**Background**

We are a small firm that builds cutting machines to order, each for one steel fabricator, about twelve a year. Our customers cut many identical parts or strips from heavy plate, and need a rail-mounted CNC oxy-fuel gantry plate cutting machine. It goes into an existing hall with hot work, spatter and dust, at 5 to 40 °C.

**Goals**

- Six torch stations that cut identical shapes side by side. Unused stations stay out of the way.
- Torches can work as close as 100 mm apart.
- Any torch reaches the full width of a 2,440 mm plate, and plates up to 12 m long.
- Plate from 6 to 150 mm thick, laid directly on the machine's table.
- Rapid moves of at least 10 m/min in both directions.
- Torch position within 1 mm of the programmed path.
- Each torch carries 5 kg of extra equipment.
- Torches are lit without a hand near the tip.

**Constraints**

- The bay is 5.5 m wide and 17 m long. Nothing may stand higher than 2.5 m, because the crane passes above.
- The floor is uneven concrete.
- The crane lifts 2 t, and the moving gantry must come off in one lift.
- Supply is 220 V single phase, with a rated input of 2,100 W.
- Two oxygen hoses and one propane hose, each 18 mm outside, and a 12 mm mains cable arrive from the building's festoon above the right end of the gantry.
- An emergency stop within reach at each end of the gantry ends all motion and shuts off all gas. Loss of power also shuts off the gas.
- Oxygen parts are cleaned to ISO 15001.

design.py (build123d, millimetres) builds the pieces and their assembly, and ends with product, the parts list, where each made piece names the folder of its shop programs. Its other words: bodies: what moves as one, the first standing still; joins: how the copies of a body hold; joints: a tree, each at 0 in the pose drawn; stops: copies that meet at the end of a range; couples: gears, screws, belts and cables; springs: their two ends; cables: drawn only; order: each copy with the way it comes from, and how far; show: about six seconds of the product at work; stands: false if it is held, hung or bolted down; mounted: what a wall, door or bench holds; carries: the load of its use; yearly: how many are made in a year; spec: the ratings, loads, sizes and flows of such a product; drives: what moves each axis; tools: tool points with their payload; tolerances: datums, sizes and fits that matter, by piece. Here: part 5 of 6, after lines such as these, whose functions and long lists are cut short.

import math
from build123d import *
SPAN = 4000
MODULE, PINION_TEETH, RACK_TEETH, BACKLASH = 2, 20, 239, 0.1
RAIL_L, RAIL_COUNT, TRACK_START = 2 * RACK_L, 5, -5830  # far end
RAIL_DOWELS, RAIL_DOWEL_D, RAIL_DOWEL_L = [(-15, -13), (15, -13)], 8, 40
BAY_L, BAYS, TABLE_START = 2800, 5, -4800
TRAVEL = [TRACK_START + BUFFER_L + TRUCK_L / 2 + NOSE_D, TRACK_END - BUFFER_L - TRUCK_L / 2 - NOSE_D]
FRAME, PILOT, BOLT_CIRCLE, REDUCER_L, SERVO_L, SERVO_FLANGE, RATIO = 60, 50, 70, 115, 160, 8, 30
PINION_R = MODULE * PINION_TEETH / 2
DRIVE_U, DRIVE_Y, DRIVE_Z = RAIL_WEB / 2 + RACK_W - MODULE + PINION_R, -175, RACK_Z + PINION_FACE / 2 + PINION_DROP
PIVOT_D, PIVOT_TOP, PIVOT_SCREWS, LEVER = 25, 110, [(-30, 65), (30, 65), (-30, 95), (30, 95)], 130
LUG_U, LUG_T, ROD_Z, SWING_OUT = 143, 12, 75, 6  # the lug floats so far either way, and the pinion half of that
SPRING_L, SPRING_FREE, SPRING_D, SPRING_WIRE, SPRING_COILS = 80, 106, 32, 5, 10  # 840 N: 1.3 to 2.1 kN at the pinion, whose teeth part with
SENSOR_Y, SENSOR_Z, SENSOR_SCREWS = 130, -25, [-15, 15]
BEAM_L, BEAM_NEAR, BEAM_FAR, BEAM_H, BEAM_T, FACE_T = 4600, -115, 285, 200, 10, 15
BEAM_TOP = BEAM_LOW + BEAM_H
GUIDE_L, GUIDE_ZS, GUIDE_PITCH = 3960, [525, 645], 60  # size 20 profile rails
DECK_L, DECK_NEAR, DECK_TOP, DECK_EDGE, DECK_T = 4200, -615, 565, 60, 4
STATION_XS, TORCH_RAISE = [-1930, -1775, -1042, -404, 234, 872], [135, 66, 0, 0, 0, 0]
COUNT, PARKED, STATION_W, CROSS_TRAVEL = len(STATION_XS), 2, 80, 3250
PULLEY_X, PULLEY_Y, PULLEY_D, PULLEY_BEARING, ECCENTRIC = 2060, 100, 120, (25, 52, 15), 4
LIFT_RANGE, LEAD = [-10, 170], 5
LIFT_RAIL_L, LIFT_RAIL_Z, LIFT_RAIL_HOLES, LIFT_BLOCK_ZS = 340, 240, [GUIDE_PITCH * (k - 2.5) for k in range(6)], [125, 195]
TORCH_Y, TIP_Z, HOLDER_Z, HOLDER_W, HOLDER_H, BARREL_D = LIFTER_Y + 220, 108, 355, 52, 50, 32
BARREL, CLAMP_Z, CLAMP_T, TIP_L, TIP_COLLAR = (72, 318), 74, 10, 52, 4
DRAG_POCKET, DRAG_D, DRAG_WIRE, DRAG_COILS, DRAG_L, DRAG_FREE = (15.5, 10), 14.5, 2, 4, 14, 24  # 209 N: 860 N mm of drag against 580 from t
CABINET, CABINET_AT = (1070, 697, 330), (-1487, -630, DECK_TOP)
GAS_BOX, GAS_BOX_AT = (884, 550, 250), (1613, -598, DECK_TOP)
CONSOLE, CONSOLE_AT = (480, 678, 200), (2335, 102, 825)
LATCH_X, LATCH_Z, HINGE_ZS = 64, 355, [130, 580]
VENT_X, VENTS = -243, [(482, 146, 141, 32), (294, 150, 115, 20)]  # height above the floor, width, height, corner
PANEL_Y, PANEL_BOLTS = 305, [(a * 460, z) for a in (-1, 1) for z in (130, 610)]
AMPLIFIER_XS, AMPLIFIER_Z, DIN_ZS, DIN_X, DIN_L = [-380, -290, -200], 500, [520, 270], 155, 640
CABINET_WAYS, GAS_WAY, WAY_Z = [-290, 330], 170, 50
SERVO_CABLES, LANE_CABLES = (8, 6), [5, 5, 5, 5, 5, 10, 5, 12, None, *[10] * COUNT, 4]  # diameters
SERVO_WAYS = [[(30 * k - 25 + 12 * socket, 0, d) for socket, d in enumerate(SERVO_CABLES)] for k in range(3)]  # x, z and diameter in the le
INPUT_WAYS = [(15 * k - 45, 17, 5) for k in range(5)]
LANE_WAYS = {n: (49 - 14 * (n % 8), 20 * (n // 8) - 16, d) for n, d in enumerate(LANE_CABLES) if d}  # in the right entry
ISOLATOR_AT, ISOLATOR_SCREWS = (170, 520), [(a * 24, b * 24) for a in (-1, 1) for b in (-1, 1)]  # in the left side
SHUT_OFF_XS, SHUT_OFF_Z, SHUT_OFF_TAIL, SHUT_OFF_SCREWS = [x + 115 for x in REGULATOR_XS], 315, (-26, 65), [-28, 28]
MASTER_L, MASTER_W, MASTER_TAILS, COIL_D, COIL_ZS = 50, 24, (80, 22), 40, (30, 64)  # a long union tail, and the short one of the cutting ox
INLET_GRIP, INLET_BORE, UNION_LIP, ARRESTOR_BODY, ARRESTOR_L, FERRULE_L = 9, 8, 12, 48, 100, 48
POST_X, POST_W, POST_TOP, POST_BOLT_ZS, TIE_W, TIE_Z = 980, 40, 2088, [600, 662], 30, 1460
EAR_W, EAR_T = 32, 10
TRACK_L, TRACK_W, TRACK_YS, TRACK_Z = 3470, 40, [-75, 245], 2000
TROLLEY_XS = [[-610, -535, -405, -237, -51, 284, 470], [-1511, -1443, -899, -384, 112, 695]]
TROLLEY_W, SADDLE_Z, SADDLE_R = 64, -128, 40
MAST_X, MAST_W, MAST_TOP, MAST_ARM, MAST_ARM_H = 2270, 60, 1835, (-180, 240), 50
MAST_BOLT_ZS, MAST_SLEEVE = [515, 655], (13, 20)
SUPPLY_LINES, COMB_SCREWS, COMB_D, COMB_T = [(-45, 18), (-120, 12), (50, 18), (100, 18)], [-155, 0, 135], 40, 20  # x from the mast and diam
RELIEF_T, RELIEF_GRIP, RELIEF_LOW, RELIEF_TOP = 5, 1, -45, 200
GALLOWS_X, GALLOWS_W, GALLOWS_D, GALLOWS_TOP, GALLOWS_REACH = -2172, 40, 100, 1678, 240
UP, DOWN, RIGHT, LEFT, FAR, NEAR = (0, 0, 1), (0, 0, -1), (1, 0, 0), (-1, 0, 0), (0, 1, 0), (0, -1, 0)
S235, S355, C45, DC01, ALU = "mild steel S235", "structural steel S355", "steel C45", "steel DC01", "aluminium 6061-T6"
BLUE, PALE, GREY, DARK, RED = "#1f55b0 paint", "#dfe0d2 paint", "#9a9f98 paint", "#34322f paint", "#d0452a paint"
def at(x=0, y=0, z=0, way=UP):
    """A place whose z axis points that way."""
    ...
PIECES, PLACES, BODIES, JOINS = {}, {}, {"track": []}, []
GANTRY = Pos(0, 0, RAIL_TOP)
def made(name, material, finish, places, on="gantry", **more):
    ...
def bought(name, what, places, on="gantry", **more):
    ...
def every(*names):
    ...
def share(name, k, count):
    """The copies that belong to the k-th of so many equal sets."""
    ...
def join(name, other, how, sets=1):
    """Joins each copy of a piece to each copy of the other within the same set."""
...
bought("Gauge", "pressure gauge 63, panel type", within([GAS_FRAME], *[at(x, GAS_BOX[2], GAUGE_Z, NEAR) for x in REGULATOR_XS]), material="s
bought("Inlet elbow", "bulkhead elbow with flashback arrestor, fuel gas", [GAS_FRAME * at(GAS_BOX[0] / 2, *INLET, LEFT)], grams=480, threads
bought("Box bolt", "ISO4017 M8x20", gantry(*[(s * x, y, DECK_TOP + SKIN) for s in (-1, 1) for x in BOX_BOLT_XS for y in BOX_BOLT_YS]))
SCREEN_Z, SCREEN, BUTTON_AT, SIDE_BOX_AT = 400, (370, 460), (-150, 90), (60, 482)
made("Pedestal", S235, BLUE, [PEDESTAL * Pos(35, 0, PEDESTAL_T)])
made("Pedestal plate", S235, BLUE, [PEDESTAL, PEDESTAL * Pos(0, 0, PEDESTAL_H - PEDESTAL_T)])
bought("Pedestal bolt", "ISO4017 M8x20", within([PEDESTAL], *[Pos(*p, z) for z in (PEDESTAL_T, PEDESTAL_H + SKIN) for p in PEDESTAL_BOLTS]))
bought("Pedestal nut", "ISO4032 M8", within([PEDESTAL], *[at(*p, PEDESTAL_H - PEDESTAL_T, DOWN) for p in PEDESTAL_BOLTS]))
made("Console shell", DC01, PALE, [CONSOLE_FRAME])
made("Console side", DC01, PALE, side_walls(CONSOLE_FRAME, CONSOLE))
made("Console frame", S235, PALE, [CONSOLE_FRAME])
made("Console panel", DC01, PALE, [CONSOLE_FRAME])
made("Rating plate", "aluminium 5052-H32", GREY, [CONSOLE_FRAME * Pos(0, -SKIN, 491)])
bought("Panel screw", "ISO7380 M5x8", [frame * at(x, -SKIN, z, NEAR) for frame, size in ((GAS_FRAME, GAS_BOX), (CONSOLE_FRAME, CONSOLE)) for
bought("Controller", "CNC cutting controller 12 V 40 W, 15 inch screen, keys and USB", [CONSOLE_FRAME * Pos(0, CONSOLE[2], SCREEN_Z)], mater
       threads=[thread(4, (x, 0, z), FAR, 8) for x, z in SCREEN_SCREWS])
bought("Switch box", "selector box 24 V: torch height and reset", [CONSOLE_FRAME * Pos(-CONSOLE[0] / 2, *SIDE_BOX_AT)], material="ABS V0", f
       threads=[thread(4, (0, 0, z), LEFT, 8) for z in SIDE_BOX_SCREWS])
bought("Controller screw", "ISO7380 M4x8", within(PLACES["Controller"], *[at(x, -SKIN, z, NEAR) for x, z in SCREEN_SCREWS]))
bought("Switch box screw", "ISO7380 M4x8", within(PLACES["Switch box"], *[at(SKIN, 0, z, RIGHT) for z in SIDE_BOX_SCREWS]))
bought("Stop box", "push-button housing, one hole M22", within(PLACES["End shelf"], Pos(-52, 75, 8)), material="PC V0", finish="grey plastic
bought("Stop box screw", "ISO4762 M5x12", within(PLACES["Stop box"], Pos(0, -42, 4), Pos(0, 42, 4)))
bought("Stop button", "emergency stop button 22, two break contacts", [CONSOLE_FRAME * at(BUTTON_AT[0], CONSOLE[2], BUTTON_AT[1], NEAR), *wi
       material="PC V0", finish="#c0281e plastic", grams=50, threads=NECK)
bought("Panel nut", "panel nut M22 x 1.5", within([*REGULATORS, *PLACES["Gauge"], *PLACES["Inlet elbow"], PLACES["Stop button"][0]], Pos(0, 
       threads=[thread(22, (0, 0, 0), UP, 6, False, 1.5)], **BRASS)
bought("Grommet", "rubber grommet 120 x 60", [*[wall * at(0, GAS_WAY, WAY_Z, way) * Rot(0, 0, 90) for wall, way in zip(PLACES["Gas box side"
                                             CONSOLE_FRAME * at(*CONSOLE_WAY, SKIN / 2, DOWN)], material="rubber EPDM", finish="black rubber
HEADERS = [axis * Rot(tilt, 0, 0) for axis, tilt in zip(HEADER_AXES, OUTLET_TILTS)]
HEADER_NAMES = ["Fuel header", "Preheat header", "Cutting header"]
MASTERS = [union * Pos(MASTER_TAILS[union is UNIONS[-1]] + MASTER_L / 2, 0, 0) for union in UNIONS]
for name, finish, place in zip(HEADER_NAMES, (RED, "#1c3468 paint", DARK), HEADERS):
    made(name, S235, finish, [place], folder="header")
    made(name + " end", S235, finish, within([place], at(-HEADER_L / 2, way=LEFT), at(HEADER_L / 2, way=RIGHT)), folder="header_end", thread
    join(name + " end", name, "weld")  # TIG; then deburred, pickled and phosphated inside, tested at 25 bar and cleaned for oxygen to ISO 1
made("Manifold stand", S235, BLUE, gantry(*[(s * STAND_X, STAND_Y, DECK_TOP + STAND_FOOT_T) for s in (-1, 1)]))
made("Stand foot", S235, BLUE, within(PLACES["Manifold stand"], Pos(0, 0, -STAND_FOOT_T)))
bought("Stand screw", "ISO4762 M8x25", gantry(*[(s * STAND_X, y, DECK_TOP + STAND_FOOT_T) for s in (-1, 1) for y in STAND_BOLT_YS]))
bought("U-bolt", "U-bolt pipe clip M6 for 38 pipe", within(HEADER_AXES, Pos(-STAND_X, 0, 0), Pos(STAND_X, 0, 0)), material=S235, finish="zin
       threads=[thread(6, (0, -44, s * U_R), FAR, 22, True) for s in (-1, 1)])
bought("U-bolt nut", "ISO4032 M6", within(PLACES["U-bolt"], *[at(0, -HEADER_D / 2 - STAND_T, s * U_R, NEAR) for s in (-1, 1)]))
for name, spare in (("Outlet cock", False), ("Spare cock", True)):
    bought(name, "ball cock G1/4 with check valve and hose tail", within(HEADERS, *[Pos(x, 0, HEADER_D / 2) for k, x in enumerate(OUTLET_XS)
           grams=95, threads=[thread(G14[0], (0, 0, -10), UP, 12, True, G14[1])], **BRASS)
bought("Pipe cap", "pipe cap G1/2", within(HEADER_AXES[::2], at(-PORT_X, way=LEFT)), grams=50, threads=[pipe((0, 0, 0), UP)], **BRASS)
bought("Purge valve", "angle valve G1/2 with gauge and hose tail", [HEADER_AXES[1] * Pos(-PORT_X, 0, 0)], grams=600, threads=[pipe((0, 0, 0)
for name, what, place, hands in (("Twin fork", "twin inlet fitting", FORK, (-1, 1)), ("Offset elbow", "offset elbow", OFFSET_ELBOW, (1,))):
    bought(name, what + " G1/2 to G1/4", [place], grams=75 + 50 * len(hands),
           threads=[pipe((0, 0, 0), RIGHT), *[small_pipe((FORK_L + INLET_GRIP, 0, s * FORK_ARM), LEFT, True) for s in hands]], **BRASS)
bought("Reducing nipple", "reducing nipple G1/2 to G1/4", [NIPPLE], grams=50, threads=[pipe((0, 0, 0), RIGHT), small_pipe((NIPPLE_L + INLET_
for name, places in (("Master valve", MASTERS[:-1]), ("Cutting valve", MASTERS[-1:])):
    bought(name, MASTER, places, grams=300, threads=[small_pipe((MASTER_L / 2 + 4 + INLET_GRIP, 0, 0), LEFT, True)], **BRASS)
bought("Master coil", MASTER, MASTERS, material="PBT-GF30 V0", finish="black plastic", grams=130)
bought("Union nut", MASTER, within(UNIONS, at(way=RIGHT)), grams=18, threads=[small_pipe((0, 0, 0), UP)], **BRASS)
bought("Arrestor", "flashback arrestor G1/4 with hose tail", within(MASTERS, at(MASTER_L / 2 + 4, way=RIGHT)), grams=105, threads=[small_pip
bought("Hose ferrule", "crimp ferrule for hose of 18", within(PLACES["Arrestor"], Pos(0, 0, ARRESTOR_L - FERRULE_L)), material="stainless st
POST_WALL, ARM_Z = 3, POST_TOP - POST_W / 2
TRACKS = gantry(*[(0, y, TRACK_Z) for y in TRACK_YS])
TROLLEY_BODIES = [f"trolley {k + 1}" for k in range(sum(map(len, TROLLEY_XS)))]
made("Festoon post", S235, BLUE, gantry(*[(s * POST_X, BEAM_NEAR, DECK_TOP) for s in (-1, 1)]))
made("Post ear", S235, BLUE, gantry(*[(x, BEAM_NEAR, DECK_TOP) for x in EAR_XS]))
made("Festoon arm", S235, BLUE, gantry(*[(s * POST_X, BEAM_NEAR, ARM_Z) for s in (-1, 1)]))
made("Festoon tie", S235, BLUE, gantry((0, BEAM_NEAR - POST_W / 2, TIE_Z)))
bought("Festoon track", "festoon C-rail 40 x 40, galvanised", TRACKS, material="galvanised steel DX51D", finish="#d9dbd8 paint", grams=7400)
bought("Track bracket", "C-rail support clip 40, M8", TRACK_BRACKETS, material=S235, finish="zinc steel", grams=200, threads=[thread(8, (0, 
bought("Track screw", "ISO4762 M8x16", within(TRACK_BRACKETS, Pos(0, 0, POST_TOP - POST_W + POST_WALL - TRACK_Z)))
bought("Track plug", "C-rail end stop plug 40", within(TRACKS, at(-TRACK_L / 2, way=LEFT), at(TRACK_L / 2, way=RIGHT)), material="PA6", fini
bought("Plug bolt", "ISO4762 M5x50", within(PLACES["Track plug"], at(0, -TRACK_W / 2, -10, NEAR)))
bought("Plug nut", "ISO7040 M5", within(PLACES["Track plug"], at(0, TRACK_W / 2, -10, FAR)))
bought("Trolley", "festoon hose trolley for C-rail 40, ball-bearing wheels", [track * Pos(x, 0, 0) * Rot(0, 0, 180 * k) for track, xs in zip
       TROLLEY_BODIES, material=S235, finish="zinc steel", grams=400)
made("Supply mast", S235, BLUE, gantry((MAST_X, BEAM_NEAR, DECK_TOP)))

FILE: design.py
made("Mast sleeve", S235, BLUE, gantry(*[(MAST_X, BEAM_NEAR, z, NEAR) for z in MAST_BOLT_ZS]))
bought("Mast bolt", "ISO4762 M12x75", within(PLACES["Mast sleeve"], Pos(0, 0, MAST_W)))
made("Mast arm", S235, BLUE, gantry((MAST_X, BEAM_NEAR - MAST_W / 2, MAST_TOP + MAST_ARM_H / 2)))
made("Cable gallows", S235, BLUE, gantry((GALLOWS_X, BEAM_NEAR, DECK_TOP)))
made("Gallows arm", S235, BLUE, gantry((GALLOWS_X, BEAM_NEAR, GALLOWS_TOP - 40)))
made("Hose comb", S235, BLUE, within(PLACES["Mast arm"], Pos(0, -MAST_W / 2, 0)))
bought("Comb screw", "ISO4762 M8x16", within(PLACES["Hose comb"], *[at(x, POST_WALL, 0, FAR) for x in COMB_SCREWS]))
for name, size in (("Hose relief", SUPPLY_LINES[0][1]), ("Mains relief", SUPPLY_LINES[1][1])):
    bought(name, f"rubber bend relief sleeve for {size} line", within(PLACES["Hose comb"], *[Pos(x, -d / 2 - RELIEF_T, 0) for x, d in SUPPLY_LINES if d == size]),
           material="rubber CR", finish="black rubber", grams=4 * size)
bought("Cable tie", "stainless cable tie clip 8 x 0.4", within(PLACES["Gallows arm"], Pos(0, 60, 0), Pos(0, GALLOWS_REACH - 20, 0)), material="stainless steel 304", finish="stainless steel", grams=7, flexible=True)
bought("Upright bolt", "ISO4762 M10x20", gantry(*[(x, BEAM_NEAR - t, z, NEAR) for xs, t in ((EAR_XS, EAR_T), ([GALLOWS_X], POST_WALL)) for x in xs for z in POST_BOLT_ZS]), finish="blackened steel")
join("Post ear", "Festoon post", "weld", 2)
join("Mast sleeve", "Supply mast", "weld")
join("Festoon arm", "Festoon post", "weld", 2)
join("Festoon tie", "Festoon post", "weld")
join("Mast arm", "Supply mast", "weld")
join("Gallows arm", "Cable gallows", "weld")
join("Track bracket", "Festoon track", "clamp", 2)
join("Cable tie", "Gallows arm", "clamp")


# ======== Motion

def point(place, x=0, y=0, z=0):
    return list((place * Pos(x, y, z)).position)


def heading(place, way=UP):
    return [round(v, 6) for v in (place * Pos(*way)).position - place.position]


def hinge(name, on, place, way=UP, **more):
    return {"name": name, "type": "hinge", "on": on, "moves": name, "at": point(place), "axis": heading(place, way), **more}


def slide(name, on, moves, place, way, ends, stops, **more):
    """A slide, with the two copies that meet at each end."""
    STOPS.extend({"joint": name, "at": end, "between": pair} for end, pair in zip(ends, stops))
    return {"name": name, "type": "slide", "on": on, "moves": moves, "at": point(place), "axis": way, "range": ends, **more}


def others_aside(k, names, ranges):
    """Of slides that share a rail, those on either side of the k-th, each at its outer end."""
    return {name: ends[j > k] for j, (name, ends) in enumerate(zip(names, ranges)) if j != k}


def nearest(name, place):
    return min(zip(every(name), PLACES[name]), key=lambda copy: (copy[1].position - place.position).length)[0]


# A swing ends inward at the rack's teeth, wherever error of gauge and the beam's warmth have put them.
SWING = [-math.degrees(BACKLASH / (2 * math.tan(math.radians(20))) / LEVER), math.degrees(math.asin(SWING_OUT / (2 * LEVER + 10)))]
STOPS = [{"joint": name, "at": angle, "between": pair} for k, name in enumerate(SWING_BODIES)
         for angle, pair in zip(SWING, ([f"Pinion-{k + 1}", nearest("Rack", DRIVE_FACES[k])], [f"Spring lug-{k + 1}", f"Spring seat-{k + 1}"]))]
JOINTS = [slide("travel", "track", "gantry", TRUCKS[1], FAR, TRAVEL, [[f"Nose-{n}", f"Buffer-{n}"] for n in (3, 4)], lifts_off=True),
          *[hinge(name, "gantry", place) for name, place in zip(WHEELS + ROLLERS + PULLEY_BODIES, HUBS + ROLLER_SEATS + PULLEYS)],
          *[hinge(name, "gantry", place, range=SWING) for name, place in zip(SWING_BODIES, PLACES["Pivot pin"])]]
COUPLES = [{"follows": name, "drive": "travel", "between": [copy, nearest("Rail", place)], "friction": True} for name, copy, place in zip(WHEELS, every("Wheel"), HUBS)]

# The master is bolted to the band. A station whose band screw is tight goes with it; a parked one is screwed down to the beam.
CROSS = [*(f"station {k + 1}" for k in range(COUNT - 1)), "cross"]
CROSS_RANGES = [[STATION_XS[0] + k * STATION_W + e - x for e in (0, CROSS_TRAVEL)] for k, x in enumerate(STATION_XS)]
ROW = ["Bumper-1", *every("Carriage"), "Bumper-2"]
for k, (up, carriage, lift, screw, torch, knob) in enumerate(zip(TORCH_RAISE, CARRIAGE_BODIES, LIFT_BODIES, SCREW_BODIES, TORCH_BODIES, KNOB_BODIES)):
    n, seat = k + 1, HOLDER_Z - TIP_Z - up
    grip = {"holds_by": [f"Park screw-{n}", "Beam top-1"] if k < PARKED else [f"Band shoe-{n}", "Band-1"]} if n < COUNT else {}
    JOINTS += [slide(CROSS[k], "gantry", carriage, PLACES["Cross block"][2 * k + 1], RIGHT, CROSS_RANGES[k], [ROW[k:k + 2], ROW[n:n + 2]], after=others_aside(k, CROSS, CROSS_RANGES), **grip),
               slide(lift, carriage, lift, PLACES["Ball nut"][k], UP, LIFT_RANGE, [[f"Slide block-{n}", f"Foot block-{n}"], [f"Lift block-{2 * n}", f"Lift stop-{n}"]]),
               hinge(screw, carriage, LIFTERS[k]),
               slide(f"trim {n}", lift, torch, HOLDERS[k], UP, [seat + HOLDER_H / 2 - BARREL[1], seat - HOLDER_H / 2 - CLAMP_Z - CLAMP_T],
                     [[f"{name}-{n}", f"Holder-{n}"] for name in ("Torch", "Igniter clamp")], after={lift: 100}, holds_by=[f"Holder-{n}", f"Torch-{n}"]),
               hinge(knob, lift, TRIM_KNOBS[k], holds_by=[f"Friction washer-{n}", f"Trim knob-{n}"])]
    COUPLES += [{"follows": screw, "drive": lift, "ratio": -360 / LEAD, "between": [f"Ball screw-{n}", f"Ball nut-{n}"], "unit": True},
                {"follows": knob, "drive": f"trim {n}", "ratio": TRIM_TURN, "between": [f"Trim knob-{n}", f"Torch-{n}"]}]

for k, (pinion, rotor, on, place) in enumerate(zip(PINIONS, ROTORS, DRIVE_BODIES, DRIVE_FACES)):
    axis, hand, rack = ("cross", 1, "Cross rack-1") if k == 2 else ("travel", 2 * k - 1, nearest("Rack", place))
    JOINTS += [hinge(pinion, on, place), hinge(rotor, on, place)]
    COUPLES += [{"follows": pinion, "drive": axis, "ratio": hand * math.degrees(1 / PINION_R), "between": [f"Pinion-{k + 1}", rack]},
                {"follows": rotor, "drive": pinion, "ratio": RATIO, "between": [f"Reducer input-{k + 1}", f"Reducer output-{k + 1}"], "unit": True}]
COUPLES += [{"follows": "left pulley", "drive": "right pulley", "between": every("Band pulley"), "belt": "Band-1"}]

for k, (leaf, latch) in enumerate(zip(DOOR_BODIES, LATCH_BODIES)):
    JOINTS += [hinge(leaf, "gantry", HINGES[2 * k], range=[0, DOOR_SWING], after={latch: 90}),
               hinge(latch, leaf, LATCHES[k], (FAR, NEAR)[k], range=[0, 90], holds_by=[f"Latch handle-{k + 1}", f"Latch plate-{k + 1}"])]

for row, xs in enumerate(TROLLEY_XS):
    first, end = row * len(TROLLEY_XS[0]), TRACK_L / 2 - 20 - TROLLEY_W / 2
    names, ranges = TROLLEY_BODIES[first:first + len(xs)], [[k * TROLLEY_W - end - x, end - (len(xs) - 1 - k) * TROLLEY_W - x] for k, x in enumerate(xs)]
    line = [f"Track plug-{2 * row + 1}", *every("Trolley")[first:first + len(xs)], f"Track plug-{2 * row + 2}"]
    for k, name in enumerate(names):
        JOINTS.append(slide(name, "gantry", name, PLACES["Trolley"][first + k], RIGHT, ranges[k], [line[k:k + 2], line[k + 1:k + 3]], after=others_aside(k, names, ranges)))

SPRINGS = [{"copy": copy, "from": [foot, point(place)], "to": [head, point(place, z=length)]}
           for name, length, feet, heads in (("Mesh spring", SPRING_L, SWING_BODIES, ["gantry"] * 2), ("Drag spring", DRAG_L, LIFT_BODIES, KNOB_BODIES))
           for copy, place, foot, head in zip(every(name), PLACES[name], feet, heads)]

# A servo gives 1.27 N m x 30 x 0.9 / 20 mm = 1.7 kN, twice that at the reducer's peak, and 209 mm/s at 3000 rpm.
# The travel has one on each truck, geared electronically: its entry names the right one and gives the force of both
# A lifter gives 1 N m x 2 pi x 0.85 / 5 mm = 1 kN and 1000 mm/min.
DRIVES = [{"joint": "travel", "by": ["Servo motor-2", "Servo rotor-2"], "rated": 3400, "peak": 6800, "speed": 200, "brake": True},
          {"joint": "cross", "by": ["Servo motor-3", "Servo rotor-3"], "rated": 1700, "peak": 3400, "speed": 200, "brake": True},
          *[{"joint": lift, "by": [f"Lift motor-{k + 1}", f"Lift motor shaft-{k + 1}"], "rated": 1000, "peak": 1500, "speed": 16.7, "brake": True} for k, lift in enumerate(LIFT_BODIES)]]


def work(seconds, travel, across, height):
    """A move of the four working torches: the band takes the clamped stations along, and the hoses draw their trolleys."""
    move = {"travel": travel, "right pulley": -math.degrees(2 * across / PULLEY_D)}
    for k in range(PARKED, COUNT):
        move |= {CROSS[k]: across, LIFT_BODIES[k]: height, TROLLEY_BODIES[len(TROLLEY_XS[0]) + k]: 0.8 * across}
    return {"move": move, "seconds": seconds}


SHOW = [work(0.7, 0, 0, 150), work(1.2, -1600, 130, 150), work(0.7, -1600, 130, 0), work(0.8, -1600, 530, 0), work(1.6, 900, 530, 0), work(0.8, 900, 130, 0),
        work(1.6, -1600, 130, 0), work(0.6, -1600, 130, 150), work(1, 0, 0, 150), work(0.5, 0, 0, 0)]


# ======== Order of assembly

def put(copies, way=UP, travel=100):
    return {"put": [copies] if isinstance(copies, str) else copies, "from": list(way), "travel": travel}


def steps(k, count, *moves, frame=Location()):
    """For the k-th of so many sets: pieces (the parts of a unit joined by +), the way they come from in the frame, and how far."""
    return [put([c for name in names.split(" + ") for c in share(name, k, count)], heading(frame, way), travel) for names, way, travel in moves]


def fit(*moves):
    return steps(0, 1, *moves)


def pairwise(name, ways, travel=100):
    """Equal shares of a piece's copies, each from its own side."""
    return [put(share(name, k, len(ways)), way, travel) for k, way in enumerate(ways)]


def group(name, inner, way=UP, travel=300, path=None):
    return [{"group": name, "steps": inner}, {"put": ["@" + name], "path": path} if path else put("@" + name, way, travel)]


def earth_order(k, way):
    return steps(k, len(EARTHED), ("Earth stud", way, 20), ("Earth nut", way, 20))


def track_order():
    order = fit(("Sole plate + Joint plate", UP, 100), ("Limit cam", UP, 100), ("Levelling screw", UP, 30))
    joints = iter(range(len(RAILS) - 2))
    for k, frame in enumerate(RAILS):
        racks = [put(rack, heading(frame, RIGHT)) for rack in share("Rack", k, len(RAILS))]
        if k % RAIL_COUNT:
            order += steps(next(joints), len(RAILS) - 2, ("Rail dowel", FAR, 30))
        order += group(f"rail {k + 1}", [put(f"Rail-{k + 1}"), *racks, put(share("Rack screw", k, len(RAILS)), heading(frame, LEFT), 40)], path=[[0, RAIL_DOWEL_L, 0], [0, 0, 300]])
    order += [{"put": share("Rail clip", k, 2), "path": [[30 * s, 0, 0], [0, 0, 150]]} for k, s in enumerate((-1, 1))]
    order += fit(("Clip bolt", UP, 50), ("Rail clamp", UP, 150), ("Clamp stud", UP, 100), ("Clamp nut", UP, 50), ("Toe screw", UP, 30))
    order += [*pairwise("Jack screw", (RIGHT, LEFT)), put(every("Sleeper")), *pairwise("Slat carrier", [UP] * BAYS, 200), put(every("Slat"))]
    return order + [put(["Remnant-1", "Work plate-1"])]


def drive_order(k):
    return steps(k, len(ROTORS), ("Reducer + Reducer output + Reducer input", UP, 100), ("Reducer screw", DOWN, 30), ("Servo motor + Servo rotor", UP, 100),
                 ("Servo screw", UP, SERVO_L + 15), ("Pinion", DOWN, 40), ("End washer", DOWN, 20), ("Pinion screw", DOWN, 30), ("Pinion guard", DOWN, 50), ("Pinion guard screw", UP, 30))


def truck_order(k):
    frame = SWINGS[k]
    out = heading(frame, RIGHT)
    order = steps(k, 2, ("Inner cheek", UP, 100), ("Truck end", RIGHT, 300), ("Riser slope", RIGHT, 300), ("Outer cheek", RIGHT, 100), ("Riser face", UP, 300), ("Short lid", UP, 300),
                  ("Long lid", RIGHT, 300), ("Saddle", UP, 100), ("Roller plate", DOWN, 50), ("Striker", UP, 150), ("Lifting lug", LEFT, 150), frame=frame) + earth_order(4 + k, NEAR)
    for w in (2 * k, 2 * k + 1):
        bearings = [put(list(rings), out, 60) for rings in zip(share("Wheel bearing outer", w, 4), share("Wheel bearing inner", w, 4))]
        sleeves = [put(sleeve, heading(frame, way)) for sleeve, way in zip(share("Axle sleeve", w, 4), (LEFT, RIGHT))]
        order += group(f"wheel set {w + 1}", [put(f"Wheel-{w + 1}"), *bearings, put(f"Circlip-{w + 1}", out, 30), *sleeves], DOWN, 200)
        order += steps(w, 4, ("Axle", RIGHT, 280), ("Keeper", UP, 30), ("Keeper bolt", RIGHT, 30), frame=frame)
        order += steps(w, 4, ("Scraper", NEAR, 30), ("Scraper screw", NEAR, 30), frame=TRUCK_ENDS[w])
    if k:
        for r, name in enumerate(ROLLERS):
            order += group(name, steps(r, 4, ("Roller post", UP, 20), ("Side roller inner + Side roller", DOWN, 30), ("Roller washer", DOWN, 20), ("Roller screw", DOWN, 20)), DOWN, 100)
        order += fit(("Roller bolt", UP, 40))
    order += [*steps(k, 2, ("Sensor bracket", RIGHT, 50), ("Sensor bracket screw", RIGHT, 30), frame=frame), put(f"Limit sensor-{k + 3}", UP, 40)]
    drive = [*steps(k, 2, ("Swing plate", UP, 50), ("Spring lug", UP, 50)), *drive_order(k), *steps(k, 2, ("Pivot block", UP, 150), ("Pivot pin", UP, 180), ("Pivot screw", DOWN, 40))]
    order += group(f"{SIDES[k]} drive", drive, path=[[-10 * out[0], 0, 0], [0, 0, -300]])
    order += steps(k, 2, ("Pivot block screw", RIGHT, 60), ("Backlash nut", UP, 50), *[(name, RIGHT, 150) for name in ("Spring rod", "Mesh spring", "Spring seat", "Preload nut")], frame=frame)
    for w in (2 * k, 2 * k + 1):
        order += steps(w, 4, ("Nose", NEAR, 100), ("Nose screw", NEAR, 30), frame=TRUCK_ENDS[w])
    return group(f"{SIDES[k]} truck", order, UP, 400)

def beam_order():
    order = group("beam", fit(("Beam floor", UP, 50), ("Bolt pad", UP, 50), ("Rear web", UP, 50), ("Guide web", UP, 50), ("Diaphragm", UP, 200), ("Beam end", UP, 200), ("Beam top", UP, 50),
                              ("Rack pad", UP, 50), ("Hoist eye", UP, 50), ("Gap flag", UP, 50), ("Deck bearer", NEAR, 50), ("End shelf", LEFT, 50), ("Shelf gusset", UP, 100)) + earth_order(3, NEAR))
    order += fit(("Beam bolt", DOWN, 60), ("Beam dowel", DOWN, 40))
    for k, frame in enumerate(SWINGS):
        order += steps(k, 2, ("Drive cover", RIGHT, 200), ("Drive cover screw", RIGHT, 30), ("Spatter guard", LEFT, 100), ("Guard screw", UP, 30), frame=frame)
        order += group(f"{SIDES[k]} heat shield", steps(k, 2, ("Heat shield", UP, 50), ("Shield hanger", UP, 50)), NEAR, 1200)
    order += fit(("Hanger screw", DOWN, 30), ("Left deck", NEAR, 520), ("Right deck", NEAR, 520), ("Cable strap", UP, 30), ("Deck screw", UP, 30), ("Cross guide", FAR, 50), ("Guide screw", FAR, 40),
                 ("Cross rack", UP, 50), ("Cross rack screw", UP, 40), ("Sensor angle", UP, 50), ("Sensor angle screw", UP, 30), ("Cable duct", UP, 30), ("Duct screw", UP, 20))
    order.append(put(every("Limit sensor")[:2], NEAR, 40))
    for k in (0, 1):
        bearings = [put(list(rings), DOWN, 50) for rings in zip(share("Pulley bearing outer", k, 2), share("Pulley bearing inner", k, 2))]
        order += group(PULLEY_BODIES[k], [put(f"Band pulley-{k + 1}"), *bearings, *steps(k, 2, ("Pulley post", UP, 60), ("Pulley spacer", DOWN, 20))], UP, 60)
    return order + [put(every("Pulley bolt")), {"put": ["Band-1"], "in_place": "threaded"}, *fit(("Pulley guard", UP, 100), ("Pulley guard screw", UP, 20))]


def station_order(k):
    n = k + 1
    own = lambda *moves: steps(k, COUNT, *moves)
    carriage = [put(f"Carriage-{n}"), put(every("Carriage arm", "Drive arm")[k], NEAR), put(f"Band clamp-{n}", DOWN), {"put": [f"Gap sensor-{n}"], "path": [[10, 0, 0], [0, 0, 60]]}]
    if n < COUNT:
        carriage += [put(f"Band shoe-{n}", DOWN, 30), put(f"Band screw-{n}", NEAR, 40)]
    else:
        carriage += [*drive_order(2), put(f"Band shoe-{n}", DOWN, 30), *fit(("Band bolt nut", NEAR, 20), ("Band bolt", NEAR, 40))]
    order = [put(share("Cross block", k, COUNT), RIGHT, GUIDE_L / 2 + 60 - STATION_XS[k]), *group(f"carriage {n}", carriage), *own(("Cross block screw", FAR, 120))]
    order += [put(screw, UP, 70) for screw in every("Park screw")[k:n]]
    spindle = own(("Ball screw + Ball nut", UP, 50), ("Slide block", DOWN, 260), ("Ball nut screw", UP, 30))
    for end, way in (("Foot", DOWN), ("Head", UP)):
        spindle += group(f"{end.lower()} block {n}", own((f"{end} block", UP, 30), (f"{end} bearing outer + {end} bearing inner", UP, 30)), way, 60)
    lifter = own(("Column", UP, 50), ("Lift rail", FAR, 130), ("Lift rail screw", FAR, 130), ("Lift switch", FAR, 130), ("Switch screw", FAR, 130))
    blocks = {"put": share("Lift block", k, COUNT), "path": [[0, 0, LIFT_RAIL_L], [0, 130, 0]]}
    order += [*group(f"column {n}", lifter, FAR, 100), *own(("Column screw", FAR, 130)), blocks, *own(("Lift stop", FAR, 130), ("Lift stop nut", NEAR, 20))]
    order += group(f"spindle {n}", spindle + own(("Lock nut", UP, 40), ("Coupling", UP, 30)), FAR, 140)
    order += own(("End block screw", NEAR, 25), ("Slide screw", FAR, 100), ("Motor stool", UP, 60), ("Lift motor + Lift motor shaft", UP, 40), ("Lift motor screw", UP, 220))
    order += [*group(f"board bracket {n}", own(("Board bracket", UP, 20), ("Standoff", FAR, 20)), NEAR, 60), *own(("Bracket screw", UP, 30), ("Lead grommet", UP, 25), ("Station board", NEAR, 40), ("Board screw", NEAR, 20))]
    order += [*own(("Slot shutter", FAR, 30), ("Lifter cover", FAR, 30)), *group(f"hood {n}", own(("Hood", UP, 20), ("Hatch nut", FAR, 20), ("Hood cap", UP, 20)), UP, 260)]
    order += own(("Lifter cover screw", FAR, 20), ("Hood spacer", NEAR, 40), ("Hood screw", NEAR, 40), ("Hood grommet", FAR, 20), ("Cap grommet", UP, 20), ("Cable gland", UP, 20), ("Valve block", UP, 30), ("Valve block screw", UP, 30),
                 ("Hood hatch", NEAR, 20), ("Hatch screw", NEAR, 20), ("Slide arm", FAR, 40), ("Arm screw", FAR, 70))
    head = own(("Holder", UP, 20), ("Torch", UP, 330), ("Friction washer", RIGHT, 20), ("Trim knob", RIGHT, 80), ("Drag spring", LEFT, 30), ("Drag washer", LEFT, 20), ("E-clip", NEAR, 20), ("Pinch screw", LEFT, 30),
               ("Igniter clamp", DOWN, 60), ("Igniter clamp screw", NEAR, 30), ("Cutting tip", DOWN, 20), ("Tip nut", DOWN, 70))
    head += [{"put": [f"Igniter-{n}"], "path": [[0, 0, CLAMP_T + 5], [40, 0, 0]]}, *own(("Igniter set screw", FAR, 20))]
    return order + group(f"torch {n}", head, FAR, 100) + own(("Holder screw", LEFT, 50))


def enclosure_order(name):
    return [put(f"{name} shell-1"), *pairwise(f"{name} side", (LEFT, RIGHT)), put(f"{name} frame-1", NEAR)]


def cabinet_order():
    panel = fit(("Gear panel", UP, 20), ("Top hat rail", NEAR, 20), ("Servo drive", NEAR, 20), ("Gear screw", NEAR, 20), *[(name, RIGHT, DIN_L + 20) for name in GEAR])
    order = [put("Cabinet shell-1"), *earth_order(2, UP), *fit(("Entry nut", NEAR, 20), ("Panel boss", NEAR, 100), ("Switch side", LEFT, 100), ("Cabinet side", RIGHT, 100)),
             *group("cabinet frame", fit(("Cabinet frame", UP, 20), ("Mullion tab", FAR, 20)), NEAR), *pairwise("Hinge leaf", (LEFT, RIGHT), 30)]
    order += [*group("gear panel", panel, NEAR, 400), *fit(("Panel bolt", NEAR, 330)), {"put": every("Main switch"), "path": [[50, 0, 0], [0, -250, 0]]}]
    order += fit(("Switch handle", LEFT, 30), ("Main switch screw", LEFT, 30), ("Mullion", NEAR, 20), ("Mullion screw", NEAR, 20))
    order = [*group("cabinet", order), {"put": share("Box bolt", 0, 2), "path": [[0, 0, 60], [0, -CABINET[2], 0]]}]
    for k, (leaf, out) in enumerate(zip(every("Left door", "Right door"), (LEFT, RIGHT))):
        welded = [put(leaf), *steps(k, 2, ("Door rim", FAR, 20), ("Hinge knuckle", out, 30)), *earth_order(k, FAR)]
        fittings = steps(k, 2, ("Door seal", FAR, 20), ("Latch plate + Latch handle", NEAR, 40), ("Latch screw", FAR, 30))
        vents = [] if k else fit(("Filter fan", NEAR, 70), ("Outlet filter", NEAR, 40), ("Vent screw", FAR, 70))
        order += group(DOOR_BODIES[k], welded + fittings + vents, NEAR, 100)
        way_in = [[0, 60, 0], [CABINET_WAYS[1] - out[0] * LATCH_X, 0, WAY_Z - LATCH_Z], [0, CABINET[2], 0]]
        order += steps(k, 2, ("Hinge pin", UP, 70)) + [{"put": share(name, k, 2), "path": way_in} for name in ("Latch cam", "Cam screw")]
    return order + fit(("Left cable entry + Right cable entry", FAR, 20), ("Entry screw", FAR, 30))


def gas_order():
    nuts = every("Panel nut")
    box = [*enclosure_order("Gas box"), *fit(("Regulator", NEAR, 80), ("Fuel regulator", NEAR, 80), ("Gauge", FAR, 40), ("Inlet elbow", RIGHT, 50)), put(nuts[:3], FAR, 70), put(nuts[3:6], NEAR, 40), put(nuts[6], LEFT, 50),
           *fit(("Shut-off valve", NEAR, 260), ("Shut-off screw", FAR, 20)), put("Grommet-1", LEFT, 20), put("Grommet-2", RIGHT, 20)]
    order = [*group("gas box", box), {"put": share("Box bolt", 1, 2), "path": [[0, 0, 60], [0, -GAS_BOX[2], 0]]}, *fit(("Gas box panel", NEAR, 30), ("Name plate", NEAR, 30))]
    for k in (0, 1):
        order += group(f"{SIDES[k]} stand", steps(k, 2, ("Stand foot", UP, 20), ("Manifold stand", UP, 20)))
    order.append(put(every("Stand screw"), UP, 40))
    for k, (name, place) in enumerate(zip(HEADER_NAMES, HEADERS)):
        order += group(name.lower(), [put(f"{name}-1"), *pairwise(f"{name} end", (LEFT, RIGHT), 30), put(share("Outlet cock", k, 3) + share("Spare cock", k, 3), heading(place), 20)], FAR, 150)
    order += fit(("U-bolt", FAR, 80), ("U-bolt nut", NEAR, 20), ("Pipe cap", LEFT, 20), ("Purge valve", LEFT, 20), ("Offset elbow", RIGHT, 20), ("Twin fork", RIGHT, 20), ("Reducing nipple", RIGHT, 20))
    order += [put(list(unit), RIGHT, 150) for unit in zip(every("Master valve", "Cutting valve"), every("Master coil"), every("Union nut"))]
    return order + fit(("Arrestor", RIGHT, 20), ("Hose ferrule", RIGHT, 60))


def console_order():
    order = group("pedestal", [put("Pedestal plate-1"), put("Pedestal-1"), put("Pedestal plate-2")]) + [put(share("Pedestal bolt", 0, 2), UP, 30)]
    box = [*enclosure_order("Console"), *fit(("Controller", FAR, 90), ("Controller screw", NEAR, 220), ("Switch box", LEFT, 20), ("Switch box screw", RIGHT, 20)),
           put("Stop button-1", FAR, 50), put("Panel nut-8", NEAR, 50), put("Grommet-3", DOWN, 20)]
    order += [*group("console", box), put(share("Pedestal bolt", 1, 2), UP, 30)]
    return order + fit(("Pedestal nut", DOWN, 20), ("Console panel", NEAR, 30), ("Rating plate", NEAR, 30), ("Panel screw", NEAR, 20), ("Stop box", UP, 80), ("Stop box screw", UP, 20)) + [put("Stop button-2", UP, 50)]

def festoon_order():
    order = group("festoon frame", fit(("Festoon post", UP, 20), ("Post ear", FAR, 20), ("Festoon tie", NEAR, 60), ("Festoon arm", FAR, 20)), UP, 150)
    order += group("supply mast", fit(("Supply mast", UP, 20), ("Mast sleeve", NEAR, 70), ("Mast arm", UP, 20)), NEAR, 100)
    order += group("cable gallows", fit(("Cable gallows", UP, 20), ("Gallows arm", FAR, 20)), UP, 150)
    order += fit(("Upright bolt", NEAR, 120), ("Mast bolt", NEAR, 90), ("Track bracket", DOWN, 30), ("Track screw", UP, 60), ("Festoon track", LEFT, 3000))
    order.append({"put": every("Cable tie"), "in_place": "tied"})
    order += [put(trolley, RIGHT, TRACK_L / 2 + 50 - place.position.X) for trolley, place in zip(every("Trolley"), PLACES["Trolley"])]
    return order + pairwise("Track plug", (LEFT, RIGHT) * 2, 30) + fit(("Plug bolt", NEAR, 60), ("Plug nut", FAR, 20), ("Hose relief + Mains relief", NEAR, 30), ("Hose comb", NEAR, 40), ("Comb screw", FAR, 90))


ORDER = [*track_order(), *truck_order(0), *truck_order(1), *beam_order(), *(step for k in range(COUNT) for step in station_order(k)), *festoon_order(), *cabinet_order(), *gas_order(), *console_order()]
for k, frame in enumerate(CROSS_STOPS):
    ORDER += group(f"{SIDES[k]} cross stop", steps(k, 2, ("Cross stop", FAR, 20), ("Bumper", RIGHT, 20), frame=frame), FAR, 100) + steps(k, 2, ("Cross stop screw", FAR, 90))
for k, frame in enumerate(RAIL_ENDS):
    ORDER += steps(k, 4, ("End stop", NEAR, 100), ("End stop screw", NEAR, 50), ("Buffer", FAR, 30), frame=frame)


# ======== Hoses and cables

# Each hose is pushed over its tail and crimped, and each lead on a station has a plug at both ends; they are drawn to the tail's tip or the socket
CABLES = []
FUEL, PREHEAT, OXYGEN, BLACK, SIGNAL, EARTH = (f"{colour} rubber" for colour in ("#c4493c", "#44558c", "#263836", "#1d1d20", "#c9bfa5", "#7fa82c"))
TORCH_FUEL = "#8f6258 rubber"
LANE_Y, LANE_Z, LANE_PITCH = -254, DECK_TOP + 6, 12.5


def via(*spots, on="gantry", frame=GANTRY):
    """Points (x, y, z, way) of a cable."""
    return [[on, point(frame, *spot[:3]), heading(frame, Vector(spot[3]).normalized())] for spot in spots]


def laid(d, *corners, **where):
    """Straight runs from corner to corner, bent at a little over three diameters."""
    spots = [Vector(corner) for corner in corners]
    ways = [(b - a).normalized() for a, b in zip(spots, spots[1:])]
    run = [(*spots[0], ways[0])]
    for corner, a, b in zip(spots[1:], ways, ways[1:]):
        half = math.radians(a.get_angle(b)) / 2
        ease = d * max(3.4 * math.tan(half), 4.8 * math.sin(half))
        run += [(*(corner - a * ease), a), (*(corner + b * ease), b)]
    return via(*run, (*spots[-1], ways[-1]), **where)


def cable(d, finish, *runs):
    CABLES.append({"d": d, "finish": finish, "through": [spot for run in runs for spot in run]})


def lead(d, finish, *corners, **where):
    cable(d, finish, laid(d, *corners, **where))


def on_gantry(place, x=0, y=0, z=0):
    return point(GANTRY.inverse() * place, x, y, z)


# ---- Inside the cabinet

def terminal(gear, along, side, depth=20):
    """A terminal in the top (side 1) or bottom (-1) of a piece of gear."""
    name, _, n = gear.partition("-")
    row, xs, _, h = GEAR[name][:4]
    return (xs[int(n or 1) - 1] + along, PANEL_Y - depth, DIN_ZS[row] + side * h / 2)


def drive_terminal(k, side, depth):
    return (AMPLIFIER_XS[k], PANEL_Y - depth, AMPLIFIER_Z + side * 75)


def switch_terminal(side, along=0):
    return (32 - CABINET[0] / 2, ISOLATOR_AT[0] + along, ISOLATOR_AT[1] + side * 40)


def link(d, finish, a, b, z):
    lead(d, finish, a, (*a[:2], z), (*b[:2], z), b, frame=CABINET_FRAME)


link(6, BLACK, switch_terminal(1), terminal("Leakage breaker", 0, 1), 660)
link(6, BLACK, terminal("Contactor-1", 0, 1), terminal("Contactor-2", 0, 1), 590)
for k, (a, b) in enumerate([(("Leakage breaker", -10, -1), ("Contactor-1", -12, -1)), (("Leakage breaker", 0, -1), ("Supply 24 V", -25, -1)), (("Leakage breaker", 10, -1), ("Supply 12 V", -10, -1)),
                            (("Safety relay", -5, -1), ("Contactor-1", 12, -1)), (("Safety relay", -15, -1), ("Contactor-2", 19, -1)), (("Safety relay", 5, -1), ("Terminal strip", -140, 1)),
                            (("Supply 24 V", 25, -1), ("Terminal strip", -15, 1)), (("Supply 12 V", 10, -1), ("Terminal strip", 85, 1)), (("PLC", 80, 1), ("Terminal strip", -110, 1)),
                            (("Height controller", 30, 1), ("Terminal strip", -70, 1)), (("Supply 24 V", 10, -1), ("Contactor-1", 0, -1)), (("Contactor-2", 12, -1), ("Terminal strip", 10, 1))]):
    link(4, BLACK if k < 3 else PREHEAT, terminal(*a, 8 + 5 * (k % 5)), terminal(*b, 8 + 5 * (k % 5)), 435 - 9 * k)
for k in range(len(AMPLIFIER_XS)):  # power, safe torque off, and 24 V for the brake
    link(5, BLACK, terminal("Contactor-2", 4 - 10 * k, -1, 45), drive_terminal(k, -1, 45), 385 + 8 * k)
    link(4, PREHEAT, terminal("Safety relay", 12 - 12 * k, 1, 45), drive_terminal(k, 1, 45), 630 - 8 * k)
    link(4, PREHEAT, terminal("Terminal strip", 50 + 10 * k, 1, 38), drive_terminal(k, -1, 58), 368 + 5 * k)
for a, b, z in ((terminal("Terminal strip", -90, 1, 38), drive_terminal(0, -1, 70), 360), (drive_terminal(0, 1, 90), drive_terminal(1, 1, 90), 600), (drive_terminal(1, 1, 110), drive_terminal(2, 1, 110), 600),
                (drive_terminal(2, -1, 70), terminal("PLC", -70, 1, 50), 350), (terminal("PLC", 65, 1, 50), terminal("Height controller", -30, 1, 50), 345)):  # EtherCAT
    link(5, SIGNAL, a, b, z)
EARTH_ENDS = [point(CABINET_FRAME.inverse() * stud, z=12) for stud in PLACES["Earth stud"]]
link(4, EARTH, switch_terminal(-1, 20), terminal("Terminal strip", -60, -1), 120)
link(4, EARTH, terminal("Terminal strip", 130, -1), EARTH_ENDS[2], 100)


def to_door(finish, start, z, k, end, way):
    """Across the cabinet at height z, and in a hanging loop to a door."""
    s = 2 * k - 1
    cable(4, finish, laid(4, start, (*start[:2], z), (start[0], 70, z), (s * 490, 70, z), (s * 490, 70, z - 40), frame=CABINET_FRAME), via((s * 450, 55, z - 130, (-s, -0.3, 0)), frame=CABINET_FRAME),
          via((*(Vector(end) - Vector(way) * 40 - Vector(0, 0, 40)), UP), (*end, way), on=DOOR_BODIES[k], frame=CABINET_FRAME))


for k in (0, 1):
    to_door(EARTH, terminal("Terminal strip", 105 + 10 * k, -1), 190, k, EARTH_ENDS[k], NEAR)
to_door(PREHEAT, terminal("Terminal strip", 30, 1, 28), 350, 0, (VENT_X - VENTS[0][1] / 2 + 15, 25, VENTS[0][0]), RIGHT)


def lane(n, x):
    """Cables lie along the deck in two layers of eight."""
    return (x, LANE_Y + LANE_PITCH * (n % 8), LANE_Z + 10.5 * (n // 8))


def from_entry(n, x):
    """Out through the right cable entry, and along lane n as far as x."""
    (a, b, _), (_, y, z) = LANE_WAYS[n], lane(n, x)
    return [(CABINET_AT[0] + CABINET_WAYS[1] + a, y, DECK_TOP + WAY_Z + b), (-POST_X, y, z), (x, y, z)]


def from_terminals(n, x):
    run = from_entry(n, x)
    start = on_gantry(CABINET_FRAME, *terminal("Terminal strip", 0, -1, 27 - 13 * (n // 8)))
    return [(run[0][0], *start[1:]), (run[0][0], start[1], run[0][2]), *run]


def from_drive(k, socket, y):
    """From the power (0) or encoder (1) socket of a servo drive, and out through the left cable entry as far as y."""
    x, out, near = AMPLIFIER_XS[k], CABINET_WAYS[0] + SERVO_WAYS[k][socket][0], 115 - 20 * socket
    inside = [(x, PANEL_Y - 150, AMPLIFIER_Z - 50 + 50 * socket), (x, near, AMPLIFIER_Z - 50 + 50 * socket), (out, near, WAY_Z), (out, y - CABINET_AT[1], WAY_Z)]
    return [on_gantry(CABINET_FRAME, *p) for p in inside]


def from_inputs(k, y):
    """From the PLC, or for k = 0 from the stop circuit's terminals, and out through the left cable entry as far as y."""
    start = terminal("PLC", -20 * k, -1) if k else terminal("Terminal strip", -140, -1)
    out, z, low = CABINET_WAYS[0] + INPUT_WAYS[k][0], WAY_Z + INPUT_WAYS[k][1], 190 - 8 * k
    return [on_gantry(CABINET_FRAME, *p) for p in (start, (*start[:2], low), (out, 270, low), (out, 270, z), (out, y - CABINET_AT[1], z))]


# ---- Servos, sensors, stops and console

def over_gallows(start, n):
    """On from the cabinet's back: up the gallows, over the band, and down to the top of the beam."""
    x, y, tip, top = GALLOWS_X + GALLOWS_W / 2 + 4, -95 + 10 * n, BEAM_NEAR + GALLOWS_REACH + 25, GALLOWS_TOP - 36 - 8.5 * n
    return [(x, *start[1:]), (x, start[1], top), (x, tip, top), (x + 50 + 12 * n, tip - 20, top - 110), (x + 98 + 20 * n, 40, top - 330), (x + 138 + 28 * n, y, BEAM_TOP + 5)]


def festoon(row, k, hand, out=0, aside=0, spread=(0, 0)):
    """Over the saddle of a trolley, toward +x or -x."""
    n, r, aside = row * len(TROLLEY_XS[0]) + k, SADDLE_R + 8 + out, aside + 16 * (-1) ** k
    flank = lambda s, more: (s * hand * (r + 4 + 60 * more), aside, SADDLE_Z - SADDLE_R - 30, (hand * more, 0, -s))
    return via(flank(-1, spread[0]), (0, aside, SADDLE_Z - SADDLE_R + r, (hand, 0, 0)), flank(1, spread[1]), on=TROLLEY_BODIES[n], frame=TRACKS[row] * Pos(TROLLEY_XS[row][k], 0, 0))


for socket, (d, n) in enumerate(zip(SERVO_CABLES, (15, 8))):
    plugs = [on_gantry(motor, FRAME / 2 + 14, 0, 70 + 35 * socket) for motor in PLACES["Servo motor"]]
    u, z = SPAN / 2 + 195 - 14 * socket, 385 - 14 * socket
    covers = [[(s * u, -430, z), (s * u, DRIVE_Y, z), (s * u, *plug[1:]), plug] for s, plug in zip((-1, 1), plugs)]
    y = -262 + 12 * socket
    lead(d, BLACK, *from_drive(0, socket, y), (-u - 10, y, DECK_TOP + WAY_Z), (-u - 10, -430, 520), *covers[0])
    start = from_drive(1, socket, -225 + 12 * socket)
    up = over_gallows(start[-1], socket)
    lead(d, BLACK, *start, *up, (u, *up[-1][1:]), (u + 5, -230, up[-1][2]), (u + 10, -430, 520), *covers[1])
    start, x = from_drive(2, socket, -160 + 12 * socket), 340 + 10 * socket
    cable(d, SIGNAL, laid(d, *start, (-1300, start[-1][1], 660), (-1130, lane(n, 0)[1], 660), lane(n, -POST_X), lane(n, x), (x, -150, 1100)),
          via((x + 50, TRACK_YS[0], TIE_Z, (0.1, 0, 1))), festoon(0, COUNT, 1, -2, 10 * socket - 5, (0, 0.4)), via((700, 85, 1020 + 10 * socket, (-0.4, 1, 0))), festoon(1, COUNT - 1, 1, 22, 18 * socket - 9),
          laid(d, (0, 70 - 25 * socket, 250), (0, 70 - 25 * socket, 0), (0, 0, 0), on=DRIVE_BODIES[2], frame=GANTRY * Pos(*plugs[2])))

SENSOR_TAILS = [on_gantry(sensor, z=19) for sensor in PLACES["Limit sensor"]]
ON_BEAM = [[*start, *over_gallows(start[-1], n)] for n in (2, 3, 4) for start in [from_inputs(n, 10 * n - 220)]]
for run, tail in zip(([*ON_BEAM[2][:-1], (SENSOR_TAILS[0][0] - 150, -25, BEAM_TOP + 5)],
                      [*ON_BEAM[1], (2165, *ON_BEAM[1][-1][1:]), *[(x, -25, BEAM_TOP + 5) for x in (2165, SENSOR_TAILS[1][0] + 150)]]), SENSOR_TAILS):
    lead(5, SIGNAL, *run, (tail[0], -25, tail[2]), tail)
for s, run, tail in zip((-1, 1), (from_inputs(1, -238), ON_BEAM[0]), SENSOR_TAILS[2:]):
    brink = [(s * 2215, y, run[-1][2]) for y in (run[-1][1], -290)]
    lead(5, BLACK, *run, *brink, *[(s * u, y, z) for u, y, z in ((2205, -415, 500), (2205, -415, 420), (2165, -415, 420), (2165, SENSOR_Y, 420))], (*tail[:2], 120), tail)
    u, y, z = TRUCK_STUD
    bond = [(u, y - 12, z, (1, 0, -0.6)), (20, y - 12, z - 37, RIGHT), (150, y + 25, z - 32, FAR), (150, -260, 380, (0, 1, -0.4)), (DRIVE_U, DRIVE_Y, DRIVE_Z + REDUCER_L + SERVO_L, DOWN)]
    cable(6, BLACK, via(*[(s * (SPAN / 2 + u), y, z, (s * way[0], *way[1:])) for u, y, z, way in bond]))
STOP_LEAD = [on_gantry(PLACES["Stop box"][0], *p) for p in ((12, -230, 90), (12, 60, 90), (12, 60, 22), (12, 0, 22))]
lead(5, BLACK, *from_inputs(0, STOP_LEAD[0][1]), *STOP_LEAD)
for n, d, x, inside in ((5, 10, 130, [(130, 90, 230), (130, CONSOLE[2] - 70, 230)]), (6, 5, 90, [(90, 90, BUTTON_AT[1]), (BUTTON_AT[0], 90, BUTTON_AT[1]), (BUTTON_AT[0], CONSOLE[2] - 34, BUTTON_AT[1])])):
    start = from_terminals(n, BEAM_L / 2 + 2 * d)
    lead(d, BLACK, *start, (start[-1][0], 100, start[-1][2]), *[on_gantry(CONSOLE_FRAME, *p) for p in ((x, 90, -100), *inside)])
lead(6, BLACK, (-CONSOLE[0] / 2, *SIDE_BOX_AT), (-150, *SIDE_BOX_AT), (-150, CONSOLE[2] - 70, SIDE_BOX_AT[1]), frame=CONSOLE_FRAME)
for k, valve in enumerate(MASTERS):
    hand, z = (-1) ** k, sum(COIL_ZS) / 2
    bend = on_gantry(valve, 45 + 6 * k, 45 * hand, z)
    start = from_terminals(k, bend[0])
    lead(5, BLACK, *start, (*bend[:2], start[-1][2]), bend, on_gantry(valve, 14, 14 * hand, z))


# ---- Supply: the lines run on into the building's festoon, and are drawn from their sleeves on the mast's arm

def in_comb(x, d):
    """Both ends of a line's sleeve."""
    return [on_gantry(PLACES["Hose comb"][0], x, -d / 2 - RELIEF_T, z) for z in (RELIEF_TOP + 20, RELIEF_LOW)]


def from_mast(x, d):
    ends = in_comb(x, d)
    return via(*[(*end, DOWN) for end in ends], (MAST_X + 0.3 * x, ends[0][1] - 245, 650, DOWN))


def shut_off_tail(k, side):
    return (*on_gantry(SHUT_OFFS[k], 0, SHUT_OFF_TAIL[0], side * SHUT_OFF_TAIL[1]), UP)


def regulator_tail(k, side, x=0):
    return (*on_gantry(REGULATORS[k], x, -50 * side, -50), DOWN)


GAS_Y, GAS_Z = GAS_BOX_AT[1] + GAS_WAY, DECK_TOP + WAY_Z
GAS_LEFT, GAS_RIGHT = (GAS_BOX_AT[0] + s * GAS_BOX[0] / 2 for s in (-1, 1))
ELBOW = PLACES["Inlet elbow"][0]
cable(18, FUEL, from_mast(*SUPPLY_LINES[0]), via((2170, -560, 325, (-1, -0.6, 0)), (1995, -650, 520, UP), (2080, -620, 720, (0.3, 0.4, 1)), (*on_gantry(ELBOW, -132, 0, -64), UP)))
cable(18, FUEL, via((*on_gantry(ELBOW, z=36), LEFT), (1940, -500, 900, DOWN), (1934, -440, 750, FAR), shut_off_tail(2, -1)))
for k in (0, 1):
    cable(18, OXYGEN, from_mast(*SUPPLY_LINES[2 + k]),
          via((2240 + 15 * k, -510, 370 - 20 * k, (-1, -1, 0)), (2185 + 15 * k, -575, 490 - 10 * k, UP), (GAS_RIGHT, GAS_Y - 35 + 25 * k, GAS_Z, LEFT), shut_off_tail(k, -1)))
for k, finish in enumerate((OXYGEN, OXYGEN, FUEL)):
    a, b = Vector(shut_off_tail(k, 1)[:3]), Vector(regulator_tail(k, 1)[:3])
    cable(18, finish, via((*a, UP), (*((a + b + Vector(UP) * (b - a).length) / 2), b - a), (*b, DOWN)))
COILS = [on_gantry(valve, s * 19, -80) for valve in SHUT_OFFS for s in (-1, 1)]
lead(5, BLACK, *from_terminals(4, GAS_LEFT - 60), *[(GAS_LEFT + x, GAS_Y + 50, GAS_Z - 12) for x in (-60, 130)], (GAS_LEFT + 130, *COILS[0][1:]), COILS[0])
for a, b in zip(COILS[1::2], COILS[2::2]):
    lead(5, BLACK, a, b)
MAINS_D, (MAINS_TOP, MAINS_LOW), MAINS_END = SUPPLY_LINES[1][1], in_comb(*SUPPLY_LINES[1]), switch_terminal(-1)
lead(MAINS_D, PREHEAT, *[on_gantry(CABINET_FRAME, x, MAINS_END[1], z) for x, z in (MAINS_END[::2], (MAINS_END[0], 9), (100, 9), (CABINET_WAYS[1] + LANE_WAYS[7][0], WAY_Z + LANE_WAYS[7][1]))],
     *from_entry(7, 2050), (2170, -235, LANE_Z), (MAST_X + 10, -235, LANE_Z), *[(MAST_X + 10, MAINS_LOW[1], z) for z in (900, 1450)], (*MAINS_LOW[:2], 1700), MAINS_TOP)
lead(4, EARTH, *from_terminals(15, 0)[:2], on_gantry(CABINET_FRAME, *EARTH_ENDS[3]))
for k, (arrestor, source, x) in enumerate(zip(PLACES["Arrestor"], (2, 2, 1, 0), (*FUEL_OUTLETS, 0, 0))):
    y, z = GAS_Y - 35 + 23 * k, GAS_Z - 12 + 8 * k
    cable(18, FUEL if k < 2 else OXYGEN, via(regulator_tail(source, -1, x), (GAS_LEFT + 80, y, z, LEFT), (GAS_LEFT - 5, y, z, LEFT), (*on_gantry(arrestor, z=ARRESTOR_L), LEFT)))
for regulator, gauge in zip(REGULATORS, PLACES["Gauge"]):
    lead(6, "copper", on_gantry(regulator, z=-65), on_gantry(regulator, z=-95), on_gantry(gauge, z=97), on_gantry(gauge, z=26))
PURGE = on_gantry(PLACES["Purge valve"][0], -58, 0, -95)
cable(16, OXYGEN, via((*PURGE, DOWN), (PURGE[0] + 15, -500, DECK_TOP + 9, NEAR), (PURGE[0] + 30, DECK_NEAR, DECK_TOP + 9, NEAR), (PURGE[0] + 45, DECK_NEAR - 60, DECK_TOP - 60, DOWN),
                      (PURGE[0] + 45, DECK_NEAR - 60, 385, DOWN)))


# ---- Stations: outlet, x where the hoses rise and pass the tie, lowest point of the loop, and way over each saddle

BUNDLES = [(0, -390, -480, (-1100, 1195), -1, -1), (1, -350, -450, (-980, 1205), -1, -1), (2, -260, -345, (-685, 1160), -1, 1),
           (3, -160, -160, (-390, 1075), -1, 1), (4, -65, -85, (10, 1130), 1, 1), (6, 170, 280, (445, 1255), -1, 1)]
